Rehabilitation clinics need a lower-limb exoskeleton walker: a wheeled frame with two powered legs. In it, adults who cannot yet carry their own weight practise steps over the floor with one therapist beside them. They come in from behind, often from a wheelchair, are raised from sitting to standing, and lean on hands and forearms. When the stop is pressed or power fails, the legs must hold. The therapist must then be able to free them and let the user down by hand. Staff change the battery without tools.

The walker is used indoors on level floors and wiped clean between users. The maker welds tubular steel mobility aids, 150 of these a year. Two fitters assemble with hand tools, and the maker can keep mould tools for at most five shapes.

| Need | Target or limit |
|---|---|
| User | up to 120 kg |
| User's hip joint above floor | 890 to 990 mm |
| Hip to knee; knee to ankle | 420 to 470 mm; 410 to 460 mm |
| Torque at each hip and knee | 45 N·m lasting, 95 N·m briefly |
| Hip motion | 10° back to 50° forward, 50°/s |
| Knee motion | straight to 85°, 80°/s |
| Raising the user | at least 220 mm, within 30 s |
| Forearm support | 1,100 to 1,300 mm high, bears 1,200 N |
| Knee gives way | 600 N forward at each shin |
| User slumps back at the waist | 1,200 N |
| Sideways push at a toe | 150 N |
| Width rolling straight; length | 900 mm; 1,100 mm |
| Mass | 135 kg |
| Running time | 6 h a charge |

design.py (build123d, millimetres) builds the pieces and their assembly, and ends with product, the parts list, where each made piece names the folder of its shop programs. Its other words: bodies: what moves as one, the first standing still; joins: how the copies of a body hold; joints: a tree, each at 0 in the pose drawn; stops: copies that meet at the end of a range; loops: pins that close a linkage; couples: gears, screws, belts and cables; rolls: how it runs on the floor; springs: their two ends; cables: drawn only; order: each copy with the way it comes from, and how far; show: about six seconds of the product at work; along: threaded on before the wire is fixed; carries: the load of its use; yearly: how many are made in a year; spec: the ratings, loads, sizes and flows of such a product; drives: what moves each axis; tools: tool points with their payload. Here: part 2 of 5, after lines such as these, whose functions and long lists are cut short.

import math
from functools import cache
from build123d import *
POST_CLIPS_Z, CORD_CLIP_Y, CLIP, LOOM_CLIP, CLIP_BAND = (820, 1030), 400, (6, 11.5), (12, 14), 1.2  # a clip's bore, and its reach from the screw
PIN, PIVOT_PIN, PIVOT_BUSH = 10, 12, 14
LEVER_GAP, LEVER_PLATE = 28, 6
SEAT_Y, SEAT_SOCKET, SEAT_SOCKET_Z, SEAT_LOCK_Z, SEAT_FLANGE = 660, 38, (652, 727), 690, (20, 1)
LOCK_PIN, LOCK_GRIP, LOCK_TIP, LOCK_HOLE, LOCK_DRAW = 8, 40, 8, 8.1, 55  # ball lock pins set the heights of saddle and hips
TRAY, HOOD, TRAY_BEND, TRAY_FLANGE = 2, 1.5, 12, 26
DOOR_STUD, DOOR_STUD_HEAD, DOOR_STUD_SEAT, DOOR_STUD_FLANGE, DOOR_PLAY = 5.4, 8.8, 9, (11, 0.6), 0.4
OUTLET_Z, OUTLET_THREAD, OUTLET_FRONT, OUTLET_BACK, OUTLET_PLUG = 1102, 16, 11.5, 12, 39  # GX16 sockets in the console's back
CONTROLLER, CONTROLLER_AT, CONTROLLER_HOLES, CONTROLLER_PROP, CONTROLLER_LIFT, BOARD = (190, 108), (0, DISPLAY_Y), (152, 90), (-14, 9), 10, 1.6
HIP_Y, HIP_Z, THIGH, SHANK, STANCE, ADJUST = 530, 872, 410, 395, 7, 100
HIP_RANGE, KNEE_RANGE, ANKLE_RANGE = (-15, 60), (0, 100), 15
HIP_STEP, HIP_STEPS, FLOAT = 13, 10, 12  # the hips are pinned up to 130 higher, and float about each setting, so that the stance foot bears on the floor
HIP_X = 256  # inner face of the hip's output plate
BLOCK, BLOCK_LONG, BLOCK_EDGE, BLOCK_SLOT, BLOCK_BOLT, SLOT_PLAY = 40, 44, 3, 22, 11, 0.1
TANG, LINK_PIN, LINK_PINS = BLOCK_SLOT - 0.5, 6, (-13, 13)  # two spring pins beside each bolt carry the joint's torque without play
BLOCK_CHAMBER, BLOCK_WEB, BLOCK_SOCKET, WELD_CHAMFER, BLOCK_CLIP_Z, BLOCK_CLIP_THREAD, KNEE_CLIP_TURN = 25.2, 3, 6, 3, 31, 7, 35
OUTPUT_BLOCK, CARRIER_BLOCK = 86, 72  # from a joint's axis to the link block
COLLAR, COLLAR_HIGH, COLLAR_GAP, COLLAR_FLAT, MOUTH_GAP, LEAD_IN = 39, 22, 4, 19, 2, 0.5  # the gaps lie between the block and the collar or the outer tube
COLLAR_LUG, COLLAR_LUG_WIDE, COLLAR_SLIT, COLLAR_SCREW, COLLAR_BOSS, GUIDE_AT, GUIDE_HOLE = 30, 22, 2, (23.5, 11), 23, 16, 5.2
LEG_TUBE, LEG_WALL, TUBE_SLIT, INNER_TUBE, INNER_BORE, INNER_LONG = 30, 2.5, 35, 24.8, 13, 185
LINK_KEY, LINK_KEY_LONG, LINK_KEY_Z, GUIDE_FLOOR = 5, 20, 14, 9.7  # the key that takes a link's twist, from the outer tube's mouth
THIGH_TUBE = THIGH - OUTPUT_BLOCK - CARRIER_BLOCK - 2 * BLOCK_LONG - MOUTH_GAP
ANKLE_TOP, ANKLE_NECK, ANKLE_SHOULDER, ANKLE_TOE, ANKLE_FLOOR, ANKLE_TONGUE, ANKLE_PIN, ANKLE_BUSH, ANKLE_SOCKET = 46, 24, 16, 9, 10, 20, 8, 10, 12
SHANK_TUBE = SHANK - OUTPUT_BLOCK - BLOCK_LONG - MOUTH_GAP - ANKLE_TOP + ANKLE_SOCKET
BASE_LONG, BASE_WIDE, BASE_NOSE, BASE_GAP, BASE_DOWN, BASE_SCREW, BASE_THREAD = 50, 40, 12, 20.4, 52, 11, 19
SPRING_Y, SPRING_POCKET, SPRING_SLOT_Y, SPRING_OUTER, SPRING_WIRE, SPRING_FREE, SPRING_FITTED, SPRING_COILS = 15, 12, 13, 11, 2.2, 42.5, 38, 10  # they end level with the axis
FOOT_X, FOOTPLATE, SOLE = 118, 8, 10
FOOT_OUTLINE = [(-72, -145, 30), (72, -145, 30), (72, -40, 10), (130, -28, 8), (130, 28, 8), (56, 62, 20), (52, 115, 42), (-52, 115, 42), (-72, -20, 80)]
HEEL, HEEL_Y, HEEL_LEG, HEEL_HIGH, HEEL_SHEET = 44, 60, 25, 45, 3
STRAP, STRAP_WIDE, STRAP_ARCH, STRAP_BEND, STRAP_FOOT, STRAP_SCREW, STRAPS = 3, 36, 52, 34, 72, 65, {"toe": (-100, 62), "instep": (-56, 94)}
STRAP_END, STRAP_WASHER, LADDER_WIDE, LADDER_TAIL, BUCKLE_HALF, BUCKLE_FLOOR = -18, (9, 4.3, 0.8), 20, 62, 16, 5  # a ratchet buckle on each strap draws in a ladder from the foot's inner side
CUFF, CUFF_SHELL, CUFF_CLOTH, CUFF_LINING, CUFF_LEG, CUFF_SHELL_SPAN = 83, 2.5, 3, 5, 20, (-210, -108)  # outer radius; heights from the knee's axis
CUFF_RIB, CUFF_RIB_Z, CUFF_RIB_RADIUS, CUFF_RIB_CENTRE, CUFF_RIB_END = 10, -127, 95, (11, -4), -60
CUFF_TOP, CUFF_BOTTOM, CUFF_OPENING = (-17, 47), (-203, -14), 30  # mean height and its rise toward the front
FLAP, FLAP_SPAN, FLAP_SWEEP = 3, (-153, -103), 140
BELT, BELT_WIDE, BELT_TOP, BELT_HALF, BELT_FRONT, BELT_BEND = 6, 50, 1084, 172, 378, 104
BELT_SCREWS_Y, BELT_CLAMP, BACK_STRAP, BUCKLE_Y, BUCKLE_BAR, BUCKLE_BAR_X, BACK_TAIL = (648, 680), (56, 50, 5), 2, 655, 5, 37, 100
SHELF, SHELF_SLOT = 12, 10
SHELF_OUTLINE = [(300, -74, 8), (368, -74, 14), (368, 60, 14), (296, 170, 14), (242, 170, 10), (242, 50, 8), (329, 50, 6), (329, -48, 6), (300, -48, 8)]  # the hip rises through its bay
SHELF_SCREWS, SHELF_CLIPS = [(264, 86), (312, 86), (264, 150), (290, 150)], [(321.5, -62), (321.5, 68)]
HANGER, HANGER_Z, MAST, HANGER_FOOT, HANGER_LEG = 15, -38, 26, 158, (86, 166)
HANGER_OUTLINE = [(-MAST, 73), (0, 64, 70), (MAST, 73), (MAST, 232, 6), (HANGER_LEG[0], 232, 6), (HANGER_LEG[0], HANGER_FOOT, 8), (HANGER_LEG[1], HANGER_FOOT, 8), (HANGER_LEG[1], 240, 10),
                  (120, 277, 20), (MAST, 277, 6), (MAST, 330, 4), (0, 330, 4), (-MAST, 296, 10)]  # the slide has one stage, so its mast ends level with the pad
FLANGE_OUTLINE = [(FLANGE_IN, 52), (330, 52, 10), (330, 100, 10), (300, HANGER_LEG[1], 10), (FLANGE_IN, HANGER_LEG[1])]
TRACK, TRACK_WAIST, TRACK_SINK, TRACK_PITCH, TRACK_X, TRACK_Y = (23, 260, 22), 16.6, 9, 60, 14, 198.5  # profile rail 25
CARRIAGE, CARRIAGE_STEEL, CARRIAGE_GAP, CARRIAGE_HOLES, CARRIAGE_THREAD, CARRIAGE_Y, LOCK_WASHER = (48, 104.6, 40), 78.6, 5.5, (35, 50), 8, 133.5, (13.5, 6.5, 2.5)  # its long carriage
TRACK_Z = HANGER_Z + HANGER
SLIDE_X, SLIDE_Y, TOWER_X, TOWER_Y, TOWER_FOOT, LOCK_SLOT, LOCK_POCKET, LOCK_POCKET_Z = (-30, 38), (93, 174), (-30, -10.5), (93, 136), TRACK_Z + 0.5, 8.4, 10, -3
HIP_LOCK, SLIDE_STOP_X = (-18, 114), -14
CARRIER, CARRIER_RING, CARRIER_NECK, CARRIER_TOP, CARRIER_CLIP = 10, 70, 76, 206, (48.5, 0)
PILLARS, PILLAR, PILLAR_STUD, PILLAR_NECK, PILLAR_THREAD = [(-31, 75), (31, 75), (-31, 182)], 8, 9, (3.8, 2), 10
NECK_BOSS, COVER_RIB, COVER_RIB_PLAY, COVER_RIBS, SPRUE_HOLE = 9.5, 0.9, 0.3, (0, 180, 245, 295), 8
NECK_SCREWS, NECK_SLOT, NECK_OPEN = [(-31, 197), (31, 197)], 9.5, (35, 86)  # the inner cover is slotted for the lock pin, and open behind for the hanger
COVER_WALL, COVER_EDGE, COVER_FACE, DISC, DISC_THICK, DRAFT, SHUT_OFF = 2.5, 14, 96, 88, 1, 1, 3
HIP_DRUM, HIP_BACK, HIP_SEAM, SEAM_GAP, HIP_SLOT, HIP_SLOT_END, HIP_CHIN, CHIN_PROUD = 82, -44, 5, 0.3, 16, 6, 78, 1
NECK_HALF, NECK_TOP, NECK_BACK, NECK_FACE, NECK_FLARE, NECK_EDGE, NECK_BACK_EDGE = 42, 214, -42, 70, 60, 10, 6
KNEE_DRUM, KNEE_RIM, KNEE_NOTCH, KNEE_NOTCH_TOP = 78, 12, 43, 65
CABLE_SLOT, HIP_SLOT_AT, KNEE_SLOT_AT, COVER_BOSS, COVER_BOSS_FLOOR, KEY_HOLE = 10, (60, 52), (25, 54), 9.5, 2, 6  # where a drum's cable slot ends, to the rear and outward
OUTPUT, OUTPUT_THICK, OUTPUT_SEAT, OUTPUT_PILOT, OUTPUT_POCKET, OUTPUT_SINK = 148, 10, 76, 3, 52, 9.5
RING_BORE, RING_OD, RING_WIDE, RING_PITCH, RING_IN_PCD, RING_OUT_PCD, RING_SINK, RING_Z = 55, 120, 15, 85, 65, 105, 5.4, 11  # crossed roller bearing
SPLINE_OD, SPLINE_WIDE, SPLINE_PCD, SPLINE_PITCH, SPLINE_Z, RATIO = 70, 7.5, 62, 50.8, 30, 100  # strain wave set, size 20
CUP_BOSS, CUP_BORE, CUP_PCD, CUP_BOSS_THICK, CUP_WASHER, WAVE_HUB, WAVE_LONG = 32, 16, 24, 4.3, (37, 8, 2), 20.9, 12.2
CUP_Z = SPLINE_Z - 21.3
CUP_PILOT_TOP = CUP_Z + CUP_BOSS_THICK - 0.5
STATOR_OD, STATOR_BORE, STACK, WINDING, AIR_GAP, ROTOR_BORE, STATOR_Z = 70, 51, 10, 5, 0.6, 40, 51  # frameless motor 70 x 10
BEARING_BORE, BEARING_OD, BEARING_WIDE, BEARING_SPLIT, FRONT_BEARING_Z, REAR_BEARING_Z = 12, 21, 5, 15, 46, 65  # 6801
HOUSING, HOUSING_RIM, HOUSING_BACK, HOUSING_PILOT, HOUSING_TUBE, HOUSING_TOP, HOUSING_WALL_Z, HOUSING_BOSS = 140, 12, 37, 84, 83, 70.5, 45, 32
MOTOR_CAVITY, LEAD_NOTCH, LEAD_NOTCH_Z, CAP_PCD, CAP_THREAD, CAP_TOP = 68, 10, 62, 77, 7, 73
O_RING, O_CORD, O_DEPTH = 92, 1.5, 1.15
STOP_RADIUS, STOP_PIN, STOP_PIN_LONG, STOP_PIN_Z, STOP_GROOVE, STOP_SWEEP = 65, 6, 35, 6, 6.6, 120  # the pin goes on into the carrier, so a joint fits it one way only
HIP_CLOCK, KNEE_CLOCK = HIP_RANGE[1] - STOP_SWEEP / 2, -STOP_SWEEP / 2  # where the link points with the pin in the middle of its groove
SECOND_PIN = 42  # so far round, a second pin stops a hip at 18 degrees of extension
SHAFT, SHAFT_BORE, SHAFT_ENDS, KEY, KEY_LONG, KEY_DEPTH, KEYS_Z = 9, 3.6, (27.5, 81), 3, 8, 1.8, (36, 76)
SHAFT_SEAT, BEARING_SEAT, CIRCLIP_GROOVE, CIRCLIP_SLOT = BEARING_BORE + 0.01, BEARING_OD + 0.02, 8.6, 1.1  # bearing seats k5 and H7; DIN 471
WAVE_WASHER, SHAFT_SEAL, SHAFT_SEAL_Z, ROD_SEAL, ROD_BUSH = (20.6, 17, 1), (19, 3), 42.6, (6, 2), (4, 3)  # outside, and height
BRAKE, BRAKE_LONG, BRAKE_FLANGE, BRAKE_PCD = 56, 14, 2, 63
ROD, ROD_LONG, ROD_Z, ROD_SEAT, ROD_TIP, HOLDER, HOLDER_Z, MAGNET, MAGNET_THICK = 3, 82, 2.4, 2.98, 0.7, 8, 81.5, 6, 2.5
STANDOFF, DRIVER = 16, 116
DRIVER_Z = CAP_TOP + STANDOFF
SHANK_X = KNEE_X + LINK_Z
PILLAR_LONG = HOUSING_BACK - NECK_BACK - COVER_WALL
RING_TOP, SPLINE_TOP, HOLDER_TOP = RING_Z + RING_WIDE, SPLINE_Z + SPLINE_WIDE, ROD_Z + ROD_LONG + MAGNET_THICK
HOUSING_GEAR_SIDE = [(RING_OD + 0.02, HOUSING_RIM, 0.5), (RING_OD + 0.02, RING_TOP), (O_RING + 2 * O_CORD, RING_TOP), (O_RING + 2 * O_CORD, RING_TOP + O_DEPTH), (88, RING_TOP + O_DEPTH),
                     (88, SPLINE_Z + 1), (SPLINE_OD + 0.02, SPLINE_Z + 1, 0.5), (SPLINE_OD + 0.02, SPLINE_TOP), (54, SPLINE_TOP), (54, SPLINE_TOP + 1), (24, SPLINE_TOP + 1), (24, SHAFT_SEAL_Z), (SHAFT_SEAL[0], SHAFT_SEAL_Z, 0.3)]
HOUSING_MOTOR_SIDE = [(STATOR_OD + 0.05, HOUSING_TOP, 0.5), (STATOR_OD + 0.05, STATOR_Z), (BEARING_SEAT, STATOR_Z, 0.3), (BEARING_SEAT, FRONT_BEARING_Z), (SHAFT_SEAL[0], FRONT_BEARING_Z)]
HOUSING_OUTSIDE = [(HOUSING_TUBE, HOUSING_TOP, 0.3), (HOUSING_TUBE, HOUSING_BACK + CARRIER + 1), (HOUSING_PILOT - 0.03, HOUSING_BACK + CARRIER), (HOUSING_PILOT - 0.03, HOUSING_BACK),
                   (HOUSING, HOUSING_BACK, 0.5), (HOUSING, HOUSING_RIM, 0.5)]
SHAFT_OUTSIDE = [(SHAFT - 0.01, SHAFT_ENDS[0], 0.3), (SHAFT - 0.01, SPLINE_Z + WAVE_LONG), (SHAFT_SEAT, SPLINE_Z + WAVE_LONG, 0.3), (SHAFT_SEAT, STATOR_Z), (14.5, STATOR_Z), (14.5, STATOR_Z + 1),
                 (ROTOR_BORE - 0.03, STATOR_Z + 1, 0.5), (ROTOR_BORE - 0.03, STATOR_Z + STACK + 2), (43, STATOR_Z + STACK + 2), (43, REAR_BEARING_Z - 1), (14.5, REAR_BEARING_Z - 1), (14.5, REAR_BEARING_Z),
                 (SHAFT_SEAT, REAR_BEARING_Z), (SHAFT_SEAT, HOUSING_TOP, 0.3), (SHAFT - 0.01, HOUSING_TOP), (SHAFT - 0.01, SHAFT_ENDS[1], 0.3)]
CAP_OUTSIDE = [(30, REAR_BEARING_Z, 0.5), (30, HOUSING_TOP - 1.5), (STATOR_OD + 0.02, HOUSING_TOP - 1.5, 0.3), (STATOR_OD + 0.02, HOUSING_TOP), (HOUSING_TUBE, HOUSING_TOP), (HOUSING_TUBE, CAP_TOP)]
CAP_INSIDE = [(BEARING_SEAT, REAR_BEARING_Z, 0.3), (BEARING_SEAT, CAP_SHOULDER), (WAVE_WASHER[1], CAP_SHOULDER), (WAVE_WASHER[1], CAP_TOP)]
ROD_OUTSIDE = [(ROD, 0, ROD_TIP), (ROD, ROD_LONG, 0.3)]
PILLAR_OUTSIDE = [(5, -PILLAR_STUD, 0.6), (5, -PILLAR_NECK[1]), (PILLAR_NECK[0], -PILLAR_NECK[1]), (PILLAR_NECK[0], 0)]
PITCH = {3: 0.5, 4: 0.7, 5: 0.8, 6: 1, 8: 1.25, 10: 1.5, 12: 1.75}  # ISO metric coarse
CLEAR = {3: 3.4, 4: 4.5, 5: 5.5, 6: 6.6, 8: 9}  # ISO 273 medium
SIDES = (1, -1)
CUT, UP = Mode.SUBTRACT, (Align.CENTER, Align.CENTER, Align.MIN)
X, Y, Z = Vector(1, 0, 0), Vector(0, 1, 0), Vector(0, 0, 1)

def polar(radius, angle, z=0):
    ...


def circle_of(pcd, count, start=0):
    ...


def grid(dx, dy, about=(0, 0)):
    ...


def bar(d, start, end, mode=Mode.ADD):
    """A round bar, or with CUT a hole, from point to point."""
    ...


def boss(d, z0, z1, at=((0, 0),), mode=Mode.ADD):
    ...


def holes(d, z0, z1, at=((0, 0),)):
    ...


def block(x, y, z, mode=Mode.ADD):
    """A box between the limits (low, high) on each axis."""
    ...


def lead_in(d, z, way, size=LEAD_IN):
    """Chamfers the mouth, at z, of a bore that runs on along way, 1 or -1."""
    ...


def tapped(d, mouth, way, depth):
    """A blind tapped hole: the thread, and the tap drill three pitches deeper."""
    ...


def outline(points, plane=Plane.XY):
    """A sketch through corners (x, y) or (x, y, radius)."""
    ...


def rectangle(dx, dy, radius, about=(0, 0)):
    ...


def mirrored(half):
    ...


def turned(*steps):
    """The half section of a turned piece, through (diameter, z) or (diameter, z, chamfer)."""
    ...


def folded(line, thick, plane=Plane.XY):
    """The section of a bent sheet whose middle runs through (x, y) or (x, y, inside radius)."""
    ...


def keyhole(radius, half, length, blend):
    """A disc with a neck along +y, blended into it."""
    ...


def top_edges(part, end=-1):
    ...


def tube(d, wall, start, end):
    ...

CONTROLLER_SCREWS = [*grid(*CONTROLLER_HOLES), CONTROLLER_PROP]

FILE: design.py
def make_controller_board():
    with BuildPart() as board:
        extrude(outline(rectangle(*CONTROLLER, 3)), BOARD)
        holes(3.2, 0, BOARD, CONTROLLER_SCREWS)
    return board.part


BELT_X, BELT_SEAT_Y = HIP_X + HANGER_Z - BELT / 2, sum(BELT_SCREWS_Y) / 2
BELT_ENDS = (BELT_SEAT_Y - BELT_CLAMP[0] / 2, BELT_SEAT_Y + BELT_CLAMP[0] / 2)
BELT_LINE = mirrored([(BELT_X, BELT_ENDS[1]), (BELT_X, 624, BELT), (BELT_HALF, 575, 60), (BELT_HALF, BELT_FRONT, BELT_BEND)])
BACK_X, BACK_LOOP = BELT_X - (BELT + BACK_STRAP) / 2, (BUCKLE_BAR + BACK_STRAP) / 2
BACK_LINE = [(BACK_X, BELT_ENDS[1]), (BACK_X, BELT_ENDS[0] - 5, 3), (BACK_TAIL + 10, BUCKLE_Y - BACK_LOOP, 60), (BUCKLE_BAR_X - BACK_LOOP, BUCKLE_Y - BACK_LOOP, BUCKLE_BAR / 2),
             (BUCKLE_BAR_X - BACK_LOOP, BUCKLE_Y + BACK_LOOP, BUCKLE_BAR / 2), (BACK_TAIL, BUCKLE_Y + BACK_LOOP)]


def webbing(line, thick):
    """A band about z = 0, with holes for the screws that clamp it to the hangers."""
    with BuildPart() as band:
        extrude(folded(line, thick), BELT_WIDE / 2, both=True)
        for side in SIDES:
            for y in BELT_SCREWS_Y:
                bar(CLEAR[8], (side * (BACK_X - BELT), y, 0), (side * HIP_X, y, 0), CUT)
    return band.part


def make_waist_belt():
    return webbing(BELT_LINE, BELT)


def make_back_strap():
    """It closes the belt behind the user; a pull on its tail tightens it."""
    return webbing(BACK_LINE, BACK_STRAP)


def make_belt_clamp():
    with BuildPart() as clamp:
        extrude(outline(rectangle(*BELT_CLAMP[:2], 6)), BELT_CLAMP[2])
        holes(CLEAR[8], 0, BELT_CLAMP[2], [(y - BELT_SEAT_Y, 0) for y in BELT_SCREWS_Y])
    return clamp.part


# ---------------------------------------------------------------- hip slide and carrier
def make_hip_shelf():
    """Slotted, so that the hips can be set to the user's width."""
    with BuildPart() as shelf:
        extrude(outline(SHELF_OUTLINE), SHELF)
        with BuildSketch():
            with Locations(*[(x - SHELF_SLOT / 2, y) for x, y in SHELF_SCREWS]):
                SlotCenterToCenter(SHELF_SLOT, CLEAR[8])
        extrude(amount=SHELF, mode=CUT)
        holes(4, 0, SHELF, SHELF_CLIPS)
    return shelf.part


def make_hip_flange():
    with BuildPart() as flange:
        extrude(outline(FLANGE_OUTLINE), SHELF)
        holes(8, 0, SHELF, SHELF_SCREWS)
    return flange.part


HIP_RISE = HIP_STEP * HIP_STEPS + FLOAT
TRACK_SCREWS = [(TRACK_X, TRACK_Y + k * TRACK_PITCH) for k in range(-2, 3)]
CARRIAGE_SCREWS = grid(*CARRIAGE_HOLES, (TRACK_X, CARRIAGE_Y))
HIP_LOCK_HOLES = [(HIP_LOCK[0], HIP_LOCK[1] + k * HIP_STEP) for k in range(HIP_STEPS + 1)]
SLIDE_STOPS = [(SLIDE_STOP_X, TOWER_Y[0] - FLOAT - STOP_PIN / 2), (SLIDE_STOP_X, TOWER_Y[1] + HIP_RISE + STOP_PIN / 2)]
BELT_TAPS = [(y - HIP_Y, BELT_TOP - BELT_WIDE / 2 - HIP_Z) for y in BELT_SCREWS_Y]


def make_hip_hanger():
    """Its mast carries the rail and stands inside the cover's neck; its rear leg anchors the belt."""
    with BuildPart() as hanger:
        extrude(outline(HANGER_OUTLINE), HANGER)
        for d, at in ((6, TRACK_SCREWS), (LOCK_HOLE, HIP_LOCK_HOLES), (STOP_PIN - 0.02, SLIDE_STOPS), (8, BELT_TAPS)):
            holes(d, 0, HANGER, at)
    return hanger.part


def float_slot(wide, x):
    """The lock pin's room, in which the hip floats."""
    return rectangle(wide, 2 * FLOAT + wide, wide / 2, (x, HIP_LOCK[1]))


SLIDE_FOOT = TRACK_Z + CARRIAGE[2]


def slide_block(side):
    """It lies between carriage and carrier. Its tower takes the lock pin, whose balls catch in the pocket, and meets the slide's stops."""
    with BuildPart() as slide:
        block(sorted(side * x for x in SLIDE_X), SLIDE_Y, (SLIDE_FOOT, HOUSING_BACK))
        block(sorted(side * x for x in TOWER_X), TOWER_Y, (TOWER_FOOT, SLIDE_FOOT))
        holes(CLEAR[6], SLIDE_FOOT, HOUSING_BACK, [(side * x, y) for x, y in CARRIAGE_SCREWS])
        for wide, z in ((LOCK_SLOT, TOWER_FOOT), (LOCK_POCKET, LOCK_POCKET_Z)):
            extrude(outline(float_slot(wide, side * HIP_LOCK[0]), Plane.XY.offset(z)), HOUSING_BACK - z, mode=CUT)
    return slide.part


def make_left_slide_block():
    return slide_block(1)


def make_right_slide_block():
    return slide_block(-1)


def stop_pins(*angles):
    """Places of a joint's stop pins, so far to the rear of the top."""
    return [tuple(polar(STOP_RADIUS, 90 - angle))[:2] for angle in angles]


HIP_PINS, KNEE_PINS, HOUSING_PINS = stop_pins(HIP_CLOCK, HIP_CLOCK + SECOND_PIN), stop_pins(KNEE_CLOCK), stop_pins(0, SECOND_PIN, -SECOND_PIN)


def joint_seat(clock, pins):
    """Pilot, screw holes and pin holes for a joint module."""
    holes(HOUSING_PILOT, 0, CARRIER)
    lead_in(HOUSING_PILOT, 0, 1)
    lead_in(HOUSING_PILOT, CARRIER, -1)
    holes(CLEAR[6], 0, CARRIER, circle_of(RING_OUT_PCD, 4, 45 - clock))
    holes(STOP_PIN + 0.2, 0, CARRIER, pins)


def make_hip_carrier():
    with BuildPart() as carrier:
        extrude(keyhole(CARRIER_RING, CARRIER_NECK / 2, CARRIER_TOP, 30), CARRIER, dir=Z)
        joint_seat(HIP_CLOCK, HIP_PINS)
        for d, at in ((CLEAR[6], CARRIAGE_SCREWS), (CLEAR[4], NECK_SCREWS), (5, PILLARS), (4, [CARRIER_CLIP])):
            holes(d, 0, CARRIER, at)
    return carrier.part


def make_cover_pillar():
    with BuildPart() as pillar:
        with BuildSketch():
            RegularPolygon(PILLAR / 2, 6, major_radius=False)
        extrude(amount=PILLAR_LONG)
        revolve(turned((0, -PILLAR_STUD), *PILLAR_OUTSIDE, (0, 0)), Axis.Z)
        tapped(4, (0, 0, PILLAR_LONG), -Z, PILLAR_THREAD)
    return pillar.part


# ---------------------------------------------------------------- covers
HIP_OUTER = (HIP_SEAM + SEAM_GAP / 2, COVER_FACE, NECK_FACE, NECK_EDGE, False)  # rim, face of the drum, face and edge of the neck, open at the top
HIP_INNER = (SEAM_GAP / 2 - HIP_SEAM, -HIP_BACK, -NECK_BACK, NECK_BACK_EDGE, True)  # the same, turned over
COVER_SCREWS = circle_of(CAP_PCD, 3, 60)


def drafted(radius, rim, z):
    return radius - (z - rim) * math.tan(math.radians(DRAFT))


def drum(radius, rim, face, inset):
    top = face - inset
    revolve(outline([(0, rim), (radius - inset, rim), (drafted(radius - inset, rim, top), top, COVER_EDGE - inset), (0, top)], Plane.XZ), Axis.Z)


def hip_body(rim, face, neck_face, edge, open_top, inset=0):
    """One half of the hip's housing as a solid, so far inside its skin."""
    with BuildPart() as body:
        neck = keyhole(HIP_DRUM - 2 - inset, NECK_HALF - inset, NECK_TOP + 30, NECK_FLARE + inset)
        extrude(Pos(0, 0, rim) * neck, neck_face - inset - rim, dir=Z, taper=DRAFT)
        fillet([e for e in top_edges(body) if e.center().Y < NECK_TOP], edge - inset)
        drum(HIP_DRUM, rim, face, inset)
        split(bisect_by=Plane((0, NECK_TOP + (inset if open_top else -inset), rim), z_dir=Y.rotate(Axis.X, SHUT_OFF)), keep=Keep.BOTTOM)
    return body.part


def hip_slot(rim):
    """That half's share of the slot in which the thigh swings."""
    top = rim + (HIP_SLOT - SEAM_GAP) / 2
    with BuildPart() as slot:
        extrude(outline([(-2 * HIP_DRUM, rim), (HIP_SLOT_END + 1, rim), (HIP_SLOT_END, top), (-2 * HIP_DRUM, top)], Plane.YZ), 2 * HIP_DRUM, both=True)
    return slot.part


def cover_face():
    """The disc's recess, and the wells of the screws under it."""
    holes(DISC + 0.6, COVER_FACE - DISC_THICK, COVER_FACE)
    holes(6.5, DRIVER_Z + BOARD + COVER_BOSS_FLOOR, COVER_FACE, COVER_SCREWS)


def hip_outer_body():
    rim, edge = HIP_OUTER[0], HIP_DRUM + CHIN_PROUD
    with BuildPart() as body:
        add(hip_body(*HIP_OUTER))
        revolve(outline([(HIP_DRUM - 4, rim), (edge, rim), (drafted(edge, rim, HIP_CHIN), HIP_CHIN), (HIP_DRUM - 4, HIP_CHIN)], Plane.XZ), Axis.Z, -180)  # chin panel
        cover_face()
    return body.part


def cover_inside(radius, rim):
    """Backs the disc's recess, and adds the bosses of the screws and the ribs that steady a drum on its carrier's rim."""
    boss(DISC + 2 * COVER_WALL, COVER_FACE - COVER_WALL - DISC_THICK / 2, COVER_FACE - COVER_WALL)
    boss(COVER_BOSS, DRIVER_Z + BOARD, COVER_FACE - COVER_WALL, COVER_SCREWS)
    holes(CLEAR[3], DRIVER_Z + BOARD, COVER_FACE, COVER_SCREWS)
    cover_face()
    with BuildPart(mode=Mode.PRIVATE) as ribs:
        with BuildSketch(Plane.XY.offset(HOUSING_BACK)):
            with Locations(*[Rot(0, 0, angle) * Pos(CARRIER_RING + COVER_RIB_PLAY, 0) for angle in COVER_RIBS]):
                Rectangle(radius - CARRIER_RING, COVER_RIB, align=(Align.MIN, Align.CENTER))
        extrude(amount=COVER_FACE - HOUSING_BACK, taper=-DRAFT / 2)
        with BuildPart(mode=Mode.INTERSECT):
            drum(radius, rim, COVER_FACE, COVER_WALL / 2)
    add(ribs.part)


def hip_outer_moulding():
    rim, seat, roof = HIP_OUTER[0], HOUSING_BACK + CARRIER, NECK_FACE - COVER_WALL
    with BuildPart() as cover:
        add(hip_outer_body())
        add([hip_body(*HIP_OUTER, COVER_WALL), hip_slot(rim)], mode=CUT)
        cover_inside(HIP_DRUM, rim)
        with Locations(*[(x, y, seat) for x, y in NECK_SCREWS]):
            Cone(NECK_BOSS / 2 - 0.4, NECK_BOSS / 2, roof - seat, align=UP)
        holes(5, seat, seat + 7, NECK_SCREWS)  # for heat-set inserts M4
        with Locations(*[(x, y, seat + 7) for x, y in NECK_SCREWS]):
            Cone(2.5, 2.3, roof - seat - 7, align=UP, mode=CUT)
    return cover.part


def cable_slot(side, at, way):
    """It is open at the rim, so the cover lifts off with the cable plugged in. way: 1 through the top, -1 through the bottom."""
    x, z = at
    extrude(outline(rectangle(CABLE_SLOT, z + CABLE_SLOT, CABLE_SLOT / 2, (side * x, z / 2)), Plane.XZ), HIP_DRUM, dir=Y * way, mode=CUT)


def hip_outer_cover(side):
    """One moulding, slotted for the cable on its side."""
    with BuildPart() as cover:
        add(hip_outer_moulding())
        holes(SPRUE_HOLE, 0, COVER_FACE)
        cable_slot(side, HIP_SLOT_AT, -1)
    return cover.part


def make_left_hip_outer_cover():
    return hip_outer_cover(1)


def make_right_hip_outer_cover():
    return hip_outer_cover(-1)


def hip_inner_moulding():
    with BuildPart() as cover:
        add(hip_body(*HIP_INNER))
        add([hip_body(*HIP_INNER, COVER_WALL), hip_slot(HIP_INNER[0])], mode=CUT)
    return cover.part


def neck_opening(side):
    """The part of the inner cover's rear wall that makes way for the hanger."""
    return [(-side * x, *rest) for x, *rest in ((*NECK_OPEN, 8), (HIP_DRUM, NECK_OPEN[1]), (HIP_DRUM, NECK_TOP + 20), (NECK_OPEN[0], NECK_TOP + 20))]


def hip_inner_cover(side):
    """One moulding, cut for its side. It lies turned over, so its x runs against the hip's."""
    with BuildPart() as cover:
        add(hip_inner_moulding())
        holes(CLEAR[4], 0, -HIP_BACK, [(-side * x, y) for x, y in PILLARS])
        for cut in (neck_opening(side), float_slot(NECK_SLOT, -side * HIP_LOCK[0])):
            extrude(outline(cut), -HIP_BACK, both=True, mode=CUT)
    return cover.part


def make_left_hip_inner_cover():
    return hip_inner_cover(1)


def make_right_hip_inner_cover():
    return hip_inner_cover(-1)


def knee_body(inset=0):
    with BuildPart() as body:
        drum(KNEE_DRUM, KNEE_RIM, COVER_FACE, inset)
        if not inset:
            cover_face()
    return body.part


def knee_notch():
    """Room for the link block."""
    lean = (KNEE_NOTCH_TOP - KNEE_RIM) * math.tan(math.radians(SHUT_OFF))
    with BuildPart() as notch:
        extrude(outline(mirrored([(KNEE_NOTCH / 2 + lean, KNEE_RIM), (KNEE_NOTCH / 2, KNEE_NOTCH_TOP, 4)]), Plane.XZ.offset(-CARRIER_RING + 5)), KNEE_DRUM, dir=Y)
    return notch.part


def knee_moulding():
    with BuildPart() as cover:
        add(knee_body())
        add([knee_body(COVER_WALL), knee_notch()], mode=CUT)
        cover_inside(KNEE_DRUM, KNEE_RIM)
    return cover.part


def knee_cover(side):
    """One moulding, slotted for the cable on its side."""
    with BuildPart() as cover:
        add(knee_moulding())
        holes(SPRUE_HOLE, 0, COVER_FACE)
        cable_slot(side, KNEE_SLOT_AT, 1)
    return cover.part


def make_left_knee_cover():
    return knee_cover(1)


def make_right_knee_cover():
    return knee_cover(-1)


def make_centre_disc():
    with BuildPart() as disc:
        boss(DISC, 0, DISC_THICK)
        holes(KEY_HOLE, 0, DISC_THICK, COVER_SCREWS)  # the cover's screws pass
    return disc.part


RING_SCREWS, OUTPUT_SCREWS, JOINT_SCREWS = circle_of(RING_OUT_PCD, 8, 22.5), circle_of(RING_IN_PCD, 8), circle_of(RING_OUT_PCD, 4, 45)
SPLINE_SCREWS, CUP_SCREWS, CAP_SCREWS, BRAKE_SCREWS = circle_of(SPLINE_PCD, 12), circle_of(CUP_PCD, 8), circle_of(CAP_PCD, 6), circle_of(BRAKE_PCD, 3, 90)
STOP_ARC = STOP_SWEEP - 2 * math.degrees((STOP_GROOVE - STOP_PIN) / 2 / STOP_RADIUS)


def make_joint_housing():
    with BuildPart() as housing:
        revolve(turned(*HOUSING_GEAR_SIDE, *reversed(HOUSING_MOTOR_SIDE), *HOUSING_OUTSIDE), Axis.Z)
        revolve(turned((HOUSING_BOSS, HOUSING_WALL_Z), (MOTOR_CAVITY, HOUSING_WALL_Z), (MOTOR_CAVITY, STATOR_Z), (HOUSING_BOSS, STATOR_Z)), Axis.Z, mode=CUT)  # room for the windings
        holes(5, RING_TOP, HOUSING_BACK, RING_SCREWS)
        holes(6, RING_TOP, HOUSING_BACK, JOINT_SCREWS)
        holes(3, SPLINE_TOP, HOUSING_WALL_Z, SPLINE_SCREWS)
        holes(STOP_PIN - 0.02, HOUSING_RIM, HOUSING_BACK, HOUSING_PINS)
        for x, y in CAP_SCREWS:
            tapped(3, (x, y, HOUSING_TOP), -Z, CAP_THREAD)
        block((-LEAD_NOTCH / 2, LEAD_NOTCH / 2), (-HOUSING_TUBE, 0), (LEAD_NOTCH_Z, HOUSING_TOP), CUT)  # way out for the motor's leads
    return housing.part


def make_end_cap():
    with BuildPart() as cap:
        revolve(turned(*CAP_OUTSIDE, *reversed(CAP_INSIDE)), Axis.Z)
        holes(CLEAR[3], HOUSING_TOP, CAP_TOP, CAP_SCREWS)
        holes(3, REAR_BEARING_Z, CAP_TOP, BRAKE_SCREWS)
    return cap.part


def key_outline(z):
    return outline(rectangle(KEY, KEY_LONG, KEY / 2, (0, z)), Plane.XZ.offset(KEY_DEPTH - SHAFT / 2))


def make_rotor_shaft():
    with BuildPart() as shaft:
        revolve(turned((SHAFT_BORE, SHAFT_ENDS[0]), *SHAFT_OUTSIDE, (SHAFT_BORE, SHAFT_ENDS[1])), Axis.Z)
        revolve(turned((CIRCLIP_GROOVE, SPLINE_Z - CIRCLIP_SLOT), (SHAFT + 1, SPLINE_Z - CIRCLIP_SLOT), (SHAFT + 1, SPLINE_Z), (CIRCLIP_GROOVE, SPLINE_Z)), Axis.Z, mode=CUT)  # DIN 471
        holes(ROD_SEAL[0], SHAFT_ENDS[0], SHAFT_ENDS[0] + ROD_SEAL[1])
        holes(ROD_BUSH[0], SHAFT_ENDS[1] - ROD_BUSH[1], SHAFT_ENDS[1])
        for z in KEYS_Z:
            extrude(key_outline(z), KEY, dir=Y, mode=CUT)  # DIN 6885
    return shaft.part


def tang_holes(y):
    """For a link block's bolt and its two pins, as (diameter, points)."""
    return [(CLEAR[8], [(0, y)]), (LINK_PIN, [(x, y) for x in LINK_PINS])]


def make_output_plate():
    """Its tang points to -y."""
    with BuildPart() as plate:
        extrude(keyhole(OUTPUT / 2, BLOCK / 2, OUTPUT_BLOCK + TANG, 10).rotate(Axis.Z, 180), OUTPUT_THICK, dir=Z)
        revolve(turned((0, OUTPUT_THICK), (OUTPUT_SEAT, OUTPUT_THICK), (OUTPUT_SEAT, RING_Z), (RING_BORE - 0.02, RING_Z), (RING_BORE - 0.02, RING_Z + OUTPUT_PILOT, 0.3), (0, RING_Z + OUTPUT_PILOT)), Axis.Z)
        revolve(turned((0, RING_Z + OUTPUT_PILOT), (OUTPUT_POCKET, RING_Z + OUTPUT_PILOT), (OUTPUT_POCKET, CUP_Z - 1), (CUP_BOSS, CUP_Z - 1), (CUP_BOSS, CUP_Z), (CUP_BORE - 0.02, CUP_Z),
                       (CUP_BORE - 0.02, CUP_PILOT_TOP, 0.3), (0, CUP_PILOT_TOP)), Axis.Z, mode=CUT)
        with BuildSketch(Plane.XY.offset(OUTPUT_THICK)):
            SlotArc(Edge.make_circle(STOP_RADIUS, start_angle=90 - STOP_ARC / 2, end_angle=90 + STOP_ARC / 2), STOP_GROOVE)
        extrude(amount=STOP_PIN_Z - 1 - OUTPUT_THICK, mode=CUT)
        holes(CLEAR[5], 0, RING_Z, OUTPUT_SCREWS)
        holes(OUTPUT_SINK, 0, RING_SINK, OUTPUT_SCREWS)
        holes(5, 0, CUP_Z, CUP_SCREWS)
        holes(ROD_SEAT - 0.18, ROD_Z, CUP_PILOT_TOP)  # the rod is pressed down to this floor
        holes(ROD_SEAT, ROD_Z + 0.6, CUP_PILOT_TOP)
        for d, at in tang_holes(-OUTPUT_BLOCK - BLOCK_BOLT):
            holes(d, 0, OUTPUT_THICK, at)
    return plate.part


def make_cup_washer():
    outer, bore, thick = CUP_WASHER
    with BuildPart() as washer:
        boss(outer, 0, thick)
        holes(bore, 0, thick)
        holes(CLEAR[5], 0, thick, CUP_SCREWS)
    return washer.part


def make_encoder_rod():
    """Its far end runs in a bush of the rotor shaft, and the magnet seats on it."""
    with BuildPart() as rod:
        revolve(turned((0, 0), *ROD_OUTSIDE, (0, ROD_LONG)), Axis.Z)
    return rod.part


def make_magnet_holder():
    with BuildPart() as holder:
        boss(HOLDER, HOLDER_Z, HOLDER_TOP)
        holes(ROD + 0.05, HOLDER_Z, HOLDER_TOP)
        holes(MAGNET + 0.05, HOLDER_TOP - MAGNET_THICK, HOLDER_TOP)
    return holder.part


def make_driver_board():
    with BuildPart() as board:
        boss(DRIVER, 0, BOARD)
        holes(3.2, 0, BOARD, CAP_SCREWS)
    return board.part


def make_knee_carrier():
    """Its tang points to +y, up the thigh."""
    with BuildPart() as carrier:
        extrude(keyhole(CARRIER_RING, BLOCK / 2, CARRIER_BLOCK + TANG, 4), CARRIER, dir=Z)
        joint_seat(KNEE_CLOCK, KNEE_PINS)
        for d, at in tang_holes(CARRIER_BLOCK + BLOCK_BOLT):
            holes(d, 0, CARRIER, at)
    return carrier.part


# ---------------------------------------------------------------- links; z runs along the link, x to the rear
def link_block():
    """A block slotted for a tang, and tapped behind for the cable's clip."""
    half = (OUTPUT_THICK + SLOT_PLAY) / 2
    extrude(outline(rectangle(BLOCK, BLOCK, BLOCK_EDGE)), BLOCK_LONG)
    extrude(outline(mirrored([(half + LEAD_IN, 0), (half, LEAD_IN), (half, BLOCK_SLOT)]), Plane.YZ), BLOCK, both=True, mode=CUT)
    for d, at in tang_holes(BLOCK_BOLT):
        for x, z in at:
            bar(d, (x, -BLOCK, z), (x, BLOCK, z), CUT)
    tapped(4, (BLOCK / 2, 0, BLOCK_CLIP_Z), -X, BLOCK_CLIP_THREAD)


def make_hip_block():
    top = BLOCK_LONG + COLLAR_HIGH
    with BuildPart() as socket:
        boss(COLLAR, BLOCK_LONG, top)
        link_block()
        holes(BLOCK_CHAMBER, BLOCK_SLOT + BLOCK_WEB, top)  # room for the inner tube
        holes(LEG_TUBE + 0.2, BLOCK_LONG, top)
        lead_in(LEG_TUBE + 0.2, top, -1)
    return socket.part


def make_knee_block():
    with BuildPart() as socket:
        link_block()
        holes(INNER_TUBE + 0.2, BLOCK_LONG - BLOCK_SOCKET, BLOCK_LONG)
        lead_in(INNER_TUBE + 0.2, BLOCK_LONG, -1, WELD_CHAMFER)  # the weld fills it, and is dressed clear of the outer tube
    return socket.part


GUIDE_HOLE_Z = COLLAR_GAP - MOUTH_GAP + GUIDE_AT


def key_way(z, travel, play):
    """A closed groove for a link's key, cut from +y."""
    wide = LINK_KEY + play
    return outline(rectangle(wide, LINK_KEY_LONG + travel, wide / 2, (0, z + travel / 2)), Plane.XZ.offset(-GUIDE_FLOOR))


def outer_tube(length):
    """Its mouth, z = 0, is slit, so that the collar closes it on the inner tube. The key lies in its window; y is to the rear."""
    with BuildPart() as outer:
        tube(LEG_TUBE, LEG_WALL, (0, 0, 0), (0, 0, length))
        extrude(outline(rectangle(2 * TUBE_SLIT, COLLAR_SLIT, COLLAR_SLIT / 2), Plane((0, 0, 0), x_dir=Z, z_dir=-X)), LEG_TUBE, mode=CUT)
        extrude(key_way(LINK_KEY_Z, 0, 0), LEG_TUBE, dir=Y, mode=CUT)
        bar(GUIDE_HOLE, (0, 0, GUIDE_HOLE_Z), (0, -LEG_TUBE, GUIDE_HOLE_Z), CUT)
    return outer.part


def make_thigh_tube():
    return outer_tube(THIGH_TUBE)


def make_shank_tube():
    return outer_tube(SHANK_TUBE)


GROOVE_Z, GROOVE_PLAY = BLOCK_SOCKET + MOUTH_GAP + LINK_KEY_Z, 0.1
INNER_OUTSIDE = [(INNER_TUBE, 0), (INNER_TUBE, INNER_LONG, 0.35)]


def make_inner_tube():
    """The key slides in its groove, whose ends are the stops."""
    with BuildPart() as inner:
        revolve(turned((INNER_BORE, 0), *INNER_OUTSIDE, (INNER_BORE, INNER_LONG)), Axis.Z)
        extrude(key_way(GROOVE_Z, ADJUST, GROOVE_PLAY), LEG_TUBE, dir=Y, mode=CUT)
    return inner.part


COLLAR_BORE = LEG_TUBE + 0.1


def make_clamp_collar():
    """It squeezes the outer tube's slit mouth on to the inner tube, and shuts the key in. The guide screw at its front only keeps it in place while it is slack."""
    lug, (screw_x, screw_z) = COLLAR_LUG_WIDE / 2, COLLAR_SCREW
    with BuildPart() as collar:
        with BuildSketch() as sketch:
            Circle(COLLAR / 2)
            Rectangle(COLLAR, 2 * COLLAR_FLAT, mode=Mode.INTERSECT)
            add(outline([(0, -lug), (COLLAR_LUG, -lug, 1), (COLLAR_LUG, lug, 1), (0, lug)]))
            fillet([v for v in sketch.vertices() if abs(abs(v.Y) - lug) < 1e-3 and v.X < COLLAR / 2], 5.5)
            add(outline([(-11, 16), (-COLLAR_BOSS, 6, 2), (-COLLAR_BOSS, -6, 2), (-11, -16)]))
        extrude(amount=COLLAR_HIGH)
        holes(COLLAR_BORE, 0, COLLAR_HIGH)
        lead_in(COLLAR_BORE, 0, 1)
        lead_in(COLLAR_BORE, COLLAR_HIGH, -1)
        block((0, COLLAR), (-COLLAR_SLIT / 2, COLLAR_SLIT / 2), (0, COLLAR_HIGH), CUT)
        bar(5, (0, 0, GUIDE_AT), (-COLLAR, 0, GUIDE_AT), CUT)
        bar(CLEAR[6], (screw_x, -COLLAR, screw_z), (screw_x, COLLAR, screw_z), CUT)
    return collar.part

def ankle_bevel(side):
    """Two points (y, z) beyond the ends of the bevel that lies flat on the fork's floor at the end of the ankle's range."""
    return [tuple(Vector(side * y, -ANKLE_FLOOR).rotate(Axis.Z, side * ANKLE_RANGE))[:2] for y in (0, BLOCK)]


def make_ankle_block():
    """About the ankle's axis, which lies along x."""
    with BuildPart() as ankle:
        tongue = [(ANKLE_TONGUE / 2 - LEAD_IN, -ANKLE_TOE), (ANKLE_TONGUE / 2, LEAD_IN - ANKLE_TOE), (ANKLE_TONGUE / 2, ANKLE_SHOULDER)]
        extrude(outline(mirrored(tongue), Plane.XZ), BLOCK / 2, both=True)
        extrude(outline(mirrored([*ankle_bevel(1), (BLOCK, ANKLE_SHOULDER)]), Plane.YZ), BLOCK, both=True, mode=Mode.INTERSECT)
        extrude(outline(rectangle(BLOCK, BLOCK, BLOCK_EDGE), Plane.XY.offset(ANKLE_SHOULDER)), ANKLE_NECK - ANKLE_SHOULDER)
        boss(COLLAR, ANKLE_NECK, ANKLE_TOP)
        holes(LEG_TUBE + 0.2, ANKLE_TOP - ANKLE_SOCKET, ANKLE_TOP)
        lead_in(LEG_TUBE + 0.2, ANKLE_TOP, -1)
        for side in SIDES:  # open slots, so the springs stay straight
            extrude(outline(rectangle(SPRING_POCKET, SPRING_POCKET + BLOCK, SPRING_POCKET / 2, (0, side * (SPRING_SLOT_Y + BLOCK / 2)))), -ANKLE_TOE, mode=CUT)
        bar(ANKLE_BUSH, (-BLOCK, 0, 0), (BLOCK, 0, 0), CUT)
    return ankle.part


def ankle_cheek():
    with BuildSketch(Plane.YZ) as cheek:
        with BuildLine():
            Polyline((-BASE_LONG / 2, -ANKLE_FLOOR), (-BASE_LONG / 2, -BASE_DOWN), (BASE_LONG / 2, -BASE_DOWN), (BASE_LONG / 2, -ANKLE_FLOOR))
            slope = math.degrees(math.atan2(-ANKLE_FLOOR, BASE_LONG / 2) + math.acos(BASE_NOSE / math.hypot(ANKLE_FLOOR, BASE_LONG / 2)))
            Line((BASE_LONG / 2, -ANKLE_FLOOR), polar(BASE_NOSE, slope))
            CenterArc((0, 0), BASE_NOSE, slope, 180 - 2 * slope)
            Line(polar(BASE_NOSE, 180 - slope), (-BASE_LONG / 2, -ANKLE_FLOOR))
        make_face()
    return cheek.sketch.face()


def make_ankle_base():
    """A fork whose floor stops the ankle both ways. The pin's shoulder bears in both cheeks."""
    with BuildPart() as base:
        extrude(ankle_cheek(), BASE_WIDE / 2, both=True)
        block((-BASE_GAP / 2, BASE_GAP / 2), (-BASE_LONG, BASE_LONG), (-ANKLE_FLOOR, ANKLE_TOP), CUT)
        bar(ANKLE_PIN + 0.02, (-BASE_WIDE, 0, 0), (BASE_WIDE, 0, 0), CUT)
        holes(SPRING_POCKET, -SPRING_FITTED, 0, [(0, side * SPRING_Y) for side in SIDES])
        for side in SIDES:
            tapped(8, (side * BASE_SCREW, 0, -BASE_DOWN), Z, BASE_THREAD)
    return base.part


def make_ankle_spring():
    with BuildPart() as spring:
        tube(SPRING_OUTER, SPRING_WIRE, (0, 0, 0), (0, 0, SPRING_FITTED))
    return spring.part


FOOT_SCREWS = [(SHANK_X - FOOT_X + side * BASE_SCREW, 0) for side in SIDES]
STRAP_SCREWS = [(side * STRAP_SCREW, y) for y, _ in STRAPS.values() for side in SIDES]


def make_footplate():
    with BuildPart() as plate:
        extrude(outline(FOOT_OUTLINE), FOOTPLATE)
        holes(CLEAR[8], 0, FOOTPLATE, FOOT_SCREWS)
        holes(4, 0, FOOTPLATE, STRAP_SCREWS)
    return plate.part


def make_sole():
    with BuildPart() as sole:
        extrude(outline(FOOT_OUTLINE), SOLE)
        holes(16, 0, SOLE, FOOT_SCREWS)
        holes(8, 0, SOLE, STRAP_SCREWS)
    return sole.part


HEEL_LINE = mirrored([(HEEL + HEEL_SHEET / 2, -HEEL_LEG), (HEEL + HEEL_SHEET / 2, HEEL + HEEL_SHEET / 2, HEEL)])


def make_heel_cup():
    with BuildPart() as heel:
        extrude(folded(HEEL_LINE, HEEL_SHEET), HEEL_HIGH)
    return heel.part


def strap_line(high):
    """From its screw on the foot's outer side over the shoe."""
    return [(STRAP_FOOT, STRAP / 2), (STRAP_ARCH + STRAP / 2, STRAP / 2, STRAP), (STRAP_ARCH + STRAP / 2, high, STRAP_BEND), (STRAP_END, high)]


def foot_strap(high):
    with BuildPart() as strap:
        extrude(folded(strap_line(high), STRAP, Plane.XZ), STRAP_WIDE / 2, both=True)
        holes(CLEAR[4], 0, high + STRAP, [(STRAP_SCREW, 0), (0, 0)])
    return strap.part


def make_toe_strap():
    return foot_strap(STRAPS["toe"][1])


def make_instep_strap():
    return foot_strap(STRAPS["instep"][1])


CUFF_X = SHANK_X - BLOCK / 2 - CUFF
CUFF_LINE = mirrored([(CUFF - CUFF_SHELL / 2, CUFF_LEG), (CUFF - CUFF_SHELL / 2, CUFF_SHELL / 2 - CUFF, CUFF - CUFF_SHELL)])


def make_cuff_shell():
    with BuildPart() as shell:
        extrude(folded(CUFF_LINE, CUFF_SHELL), CUFF_SHELL_SPAN[1] - CUFF_SHELL_SPAN[0])
    return shell.part


def make_cuff_rib():
    """It leads the knee's push from the shell into the link block; +x is outward."""
    with BuildPart() as rib:
        with BuildSketch() as sketch:
            with Locations(CUFF_RIB_CENTRE):
                Circle(CUFF_RIB_RADIUS)
            Circle(CUFF, mode=CUT)
            with Locations((CUFF_RIB_END, -BLOCK / 2)):
                Rectangle(3 * CUFF, CUFF + BLOCK, align=(Align.MIN, Align.MAX), mode=Mode.INTERSECT)
            fillet(sketch.vertices().group_by(Axis.X)[0].sort_by(Axis.Y)[0], 5)
        extrude(amount=CUFF_RIB)
    return rib.part


def cuff_edges(angle):
    """Lower and upper edge of the cuff, so far round from its front."""
    return [mean + rise * math.cos(math.radians(angle)) for mean, rise in (CUFF_BOTTOM, CUFF_TOP)]


CUFF_OUTSIDE = CUFF - CUFF_SHELL


def cuff_layer(outer, thick):
    """High over the kneecap, low behind the knee."""
    half, sections = 180 - CUFF_OPENING / 2, []
    for k in range(-18, 19):
        low, high = cuff_edges(half * k / 18)
        sections.append(outline([(outer - 12, low), (outer + 4, low), (outer + 4, high), (outer - 12, high)], Plane.XZ).rotate(Axis.Z, half * k / 18 - 90))
    with BuildPart() as cuff:
        loft(sections)
        revolve(turned((2 * outer, -300), (2 * outer, 100), (2 * (outer - thick), 100), (2 * (outer - thick), -300)), Axis.Z, mode=Mode.INTERSECT)
    return cuff.part


def make_shin_cuff():
    """Its cloth is coated, and the flap closes it over the calf."""
    return cuff_layer(CUFF_OUTSIDE, CUFF_CLOTH)


def make_cuff_lining():
    return cuff_layer(CUFF_OUTSIDE - CUFF_CLOTH, CUFF_LINING)


def make_cuff_flap():
    """Sewn to the cuff's inner edge, it runs through the buckle beyond the opening."""
    inner, (low, high) = 2 * CUFF_OUTSIDE, FLAP_SPAN
    with BuildPart() as flap:
        revolve(turned((inner, low), (inner + 2 * FLAP, low), (inner + 2 * FLAP, high), (inner, high)).rotate(Axis.Z, 90 - FLAP_SWEEP / 2), Axis.Z, FLAP_SWEEP)
    return flap.part


# ---------------------------------------------------------------- standard parts
HEX_KEY = {3: 2.5, 4: 3, 5: 4, 6: 5, 8: 6, 10: 8}
CAP_HEAD = {3: 5.5, 4: 7, 5: 8.5, 6: 10, 8: 13}
BUTTON_HEAD = {3: (5.7, 1.65, 2), 4: (7.6, 2.2, 2.5), 5: (9.5, 2.75, 3), 6: (10.5, 3.3, 4), 8: (14, 4.4, 5)}


def hexagon(across, z0, z1, mode=Mode.ADD):
    extrude(outline([tuple(polar(across / math.sqrt(3), 60 * k))[:2] for k in range(6)], Plane.XY.offset(z0)), z1 - z0, mode=mode)


@cache
def make_cap_screw(d, length):
    with BuildPart() as screw:
        revolve(turned((0, -length), (d, -length, min(0.12 * d, 0.6)), (d, 0), (CAP_HEAD[d], 0), (CAP_HEAD[d], d, 0.08 * d), (0, d)), Axis.Z)
        hexagon(HEX_KEY[d], 0.45 * d, d, CUT)
    return screw.part


@cache
def make_button_screw(d, length):
    head, high, key = BUTTON_HEAD[d]
    with BuildPart() as screw:
        revolve(turned((0, -length), (d, -length, min(0.12 * d, 0.6)), (d, 0), (head, 0), (head, 0.15 * high), (0.9 * head, 0.42 * high), (0.7 * head, 0.76 * high), (0.44 * head, high), (0, high)), Axis.Z)
        hexagon(key, 0.4 * high, high, CUT)
    return screw.part


SHOULDER_SCREWS = {8: (6, 11, 13, 5.5, 4), 10: (8, 13, 16, 7, 5), 12: (10, 16, 18, 8, 6)}  # ISO 7379: thread, its length, head, its height, key


@cache
def make_shoulder_screw(d, length):
    """The shoulder ends on z = 0, the thread points down."""
    size, long, head, high, key = SHOULDER_SCREWS[d]
    neck, relief, top = size - 1.4 * PITCH[size], 2 * PITCH[size], length + high
    with BuildPart() as screw:
        revolve(turned((0, -long), (size, -long, 0.6 * PITCH[size]), (size, -relief), (neck, -relief), (neck, 0), (d, 0, 0.03 * d), (d, length - 2), (0.94 * d, length - 2), (0.94 * d, length),
                       (head, length), (head, top, 0.04 * head), (0, top)), Axis.Z)
        hexagon(key, top - 0.6 * high, top, CUT)
    return screw.part


@cache
def make_lock_nut(d):
    across, high, whole = {6: (10, 5.2, 7), 8: (13, 6.8, 9.2), 10: (16, 8.4, 11.4)}[d]
    with BuildPart() as nut:
        hexagon(across, 0, high)
        revolve(turned((0, high), (0.94 * across, high), (0.8 * across, whole), (0, whole)), Axis.Z)
        holes(d, 0, whole)
    return nut.part


@cache
def make_ring(outer, inner, high):
    """Washers, plain bushes and clinch standoffs."""
    with BuildPart() as ring:
        boss(outer, 0, high)
        holes(inner, 0, high)
    return ring.part


@cache
def ball_race(play):
    return [(BEARING_SPLIT + play, 1.6), (BEARING_SPLIT + 2 + play, BEARING_WIDE / 2), (BEARING_SPLIT + play, BEARING_WIDE - 1.6)]


def make_bearing_ring(seat, play):
    with BuildPart() as ring:
        revolve(turned((seat, 0, 0.3), (BEARING_SPLIT + play, 0), *ball_race(play), (BEARING_SPLIT + play, BEARING_WIDE), (seat, BEARING_WIDE, 0.3)), Axis.Z)
    return ring.part


def make_insert():
    with BuildPart() as insert:
        tube(5, 0.5, (0, 0, -6), (0, 0, 0))
    return insert.part


def make_tapping_screw():
    with BuildPart() as screw:
        revolve(turned((0, -16), (0.7, -16), (3.5, -13.2), (3.5, 0), (6.6, 0), (6.6, 1.7), (4.5, 2.9), (0, 2.9)), Axis.Z)
    return screw.part


def make_link_pin():
    """As it sits in its holes, with its slot facing +y."""
    with BuildPart() as pin:
        revolve(turned((LINK_PIN - 2.4, 0), (LINK_PIN - 1.2, 0), (LINK_PIN, -1.3), (LINK_PIN, 1.3 - BLOCK), (LINK_PIN - 1.2, -BLOCK), (LINK_PIN - 2.4, -BLOCK)), Axis.Z)
        block((-0.36, 0.36), (0, LINK_PIN), (-BLOCK, 0), CUT)
    return pin.part


def make_clinch_nut():
    with BuildPart() as nut:
        revolve(turned((5, -0.9), (6.4, -0.9), (6.4, 0), (8.7, 0), (8.7, 2), (5, 2)), Axis.Z)
    return nut.part


def make_lock_pin():
    """About the face of its shoulder."""
    with BuildPart() as pin:
        revolve(turned((0, -LOCK_GRIP - LOCK_TIP), (LOCK_PIN, -LOCK_GRIP - LOCK_TIP, 0.8), (LOCK_PIN, 0), (12, 0), (12, 2.5), (22, 2.5, 3), (22, 17.5, 2), (8, 17.5), (8, 21.5, 0.5), (0, 21.5)), Axis.Z)
    return pin.part


def make_flanged_bush():
    flange, thick = SEAT_FLANGE
    with BuildPart() as bush:
        boss(PIVOT_BUSH, -LEVER_PLATE, 0)
        boss(flange, 0, thick)
        holes(PIVOT_PIN + 0.04, -LEVER_PLATE, thick)
    return bush.part


def make_door_stud():
    """About the sheet's outer face. It is pressed in from inside, so the door hangs on its flange."""
    neck, seat, (flange, thick) = -TRAY - DOOR_PLAY, DOOR_STUD_SEAT + 0.08, DOOR_STUD_FLANGE
    with BuildPart() as stud:
        revolve(turned((0, neck - 1.5), (DOOR_STUD_HEAD, neck - 1.5, 0.4), (DOOR_STUD_HEAD, neck), (DOOR_STUD, neck), (DOOR_STUD, 0), (seat, 0, 0.3), (seat, TRAY),
                       (flange, TRAY), (flange, TRAY + thick), (0, TRAY + thick)), Axis.Z)
    return stud.part


def make_thumb_screw():
    with BuildPart() as screw:
        revolve(turned((0, -8), (5, -8, 0.5), (5, 0), (10, 0), (10, 7.5), (20, 7.5, 0.5), (20, 11.5, 0.5), (0, 11.5)), Axis.Z)
    return screw.part


def make_stop_pin():
    with BuildPart() as pin:
        revolve(turned((0, 0), (STOP_PIN, 0, 0.6), (STOP_PIN, STOP_PIN_LONG, 0.6), (0, STOP_PIN_LONG)), Axis.Z)
    return pin.part


def make_key():
    with BuildPart() as key:
        extrude(key_outline(0), KEY, dir=Y)
    return key.part


def make_link_key():
    with BuildPart() as key:
        extrude(Pos(0, GROOVE_PLAY, 0) * key_way(LINK_KEY_Z, 0, 0), LINK_KEY, dir=Y)
    return key.part


def make_lip_seal(shaft, outer, high):
    """Its open side, at z = 0, faces the grease; the lip is drawn as it sits on the shaft."""
    wall = (outer - shaft) / 4
    with BuildPart() as seal:
        revolve(turned((outer, 0), (outer, high), (shaft + wall, high), (shaft, 0.3 * high), (shaft, 0.1 * high), (shaft + wall, 0.1 * high), (shaft + 2 * wall, 0.7 * high),
                       (outer - wall, 0.7 * high), (outer - wall, 0)), Axis.Z)
    return seal.part


def make_circlip():
    with BuildPart() as clip:
        boss(12, 0, 1)
        block((-3.5, 3.5), (-7.6, 0), (0, 1))
        holes(CIRCLIP_GROOVE, 0, 1)
        block((-1, 1), (-8, 0), (0, 1), CUT)
    return clip.part


def make_o_ring():
    with BuildPart() as ring:
        Torus((O_RING + O_CORD) / 2, O_CORD / 2)
    return ring.part


def make_magnet():
    with BuildPart() as magnet:
        boss(MAGNET, 0, MAGNET_THICK)
    return magnet.part


def make_standoff():
    with BuildPart() as standoff:
        hexagon(5.5, 0, STANDOFF)
        boss(3, -8, 0)
        holes(3, STANDOFF - 7, STANDOFF)
    return standoff.part


def make_outlet():
    """About the panel's inner face."""
    with BuildPart() as outlet:
        revolve(turned((0, -OUTLET_BACK), (10, -OUTLET_BACK), (10, -7.5), (16, -7.5), (16, -2.5), (19, -2.5), (19, 0), (OUTLET_THREAD, 0), (OUTLET_THREAD, OUTLET_FRONT),
                       (13.2, OUTLET_FRONT), (13.2, 0.5), (0, 0.5)), Axis.Z)
    return outlet.part


def make_outlet_plug():
    """About the panel's inner face, with its ring screwed home."""
    end = OUTLET_PLUG + 1
    with BuildPart() as plug:
        revolve(turned((0, 1), (12.9, 1), (12.9, OUTLET_FRONT), (OUTLET_THREAD, OUTLET_FRONT), (OUTLET_THREAD, 4.5), (19, 4.5, 0.4), (19, 15, 0.4), (17, 15), (17, 28), (11, 33), (11, end), (0, end)), Axis.Z)
    return plug.part


def make_panel_nut():
    with BuildPart() as nut:
        hexagon(18, 0, 2)
        holes(OUTLET_THREAD, 0, 2)
    return nut.part


@cache
def make_cable_clip(bore, reach):
    """About its screw; the cable lies along y."""
    high = bore / 2 + CLIP_BAND
    with BuildPart() as clip:
        bar(2 * high, (reach, -5, high), (reach, 5, high))
        block((-5, reach), (-5, 5), (0, 2 * CLIP_BAND))
        bar(bore, (reach, -5, high), (reach, 5, high), CUT)
        holes(4.4, 0, 2 * CLIP_BAND)
    return clip.part
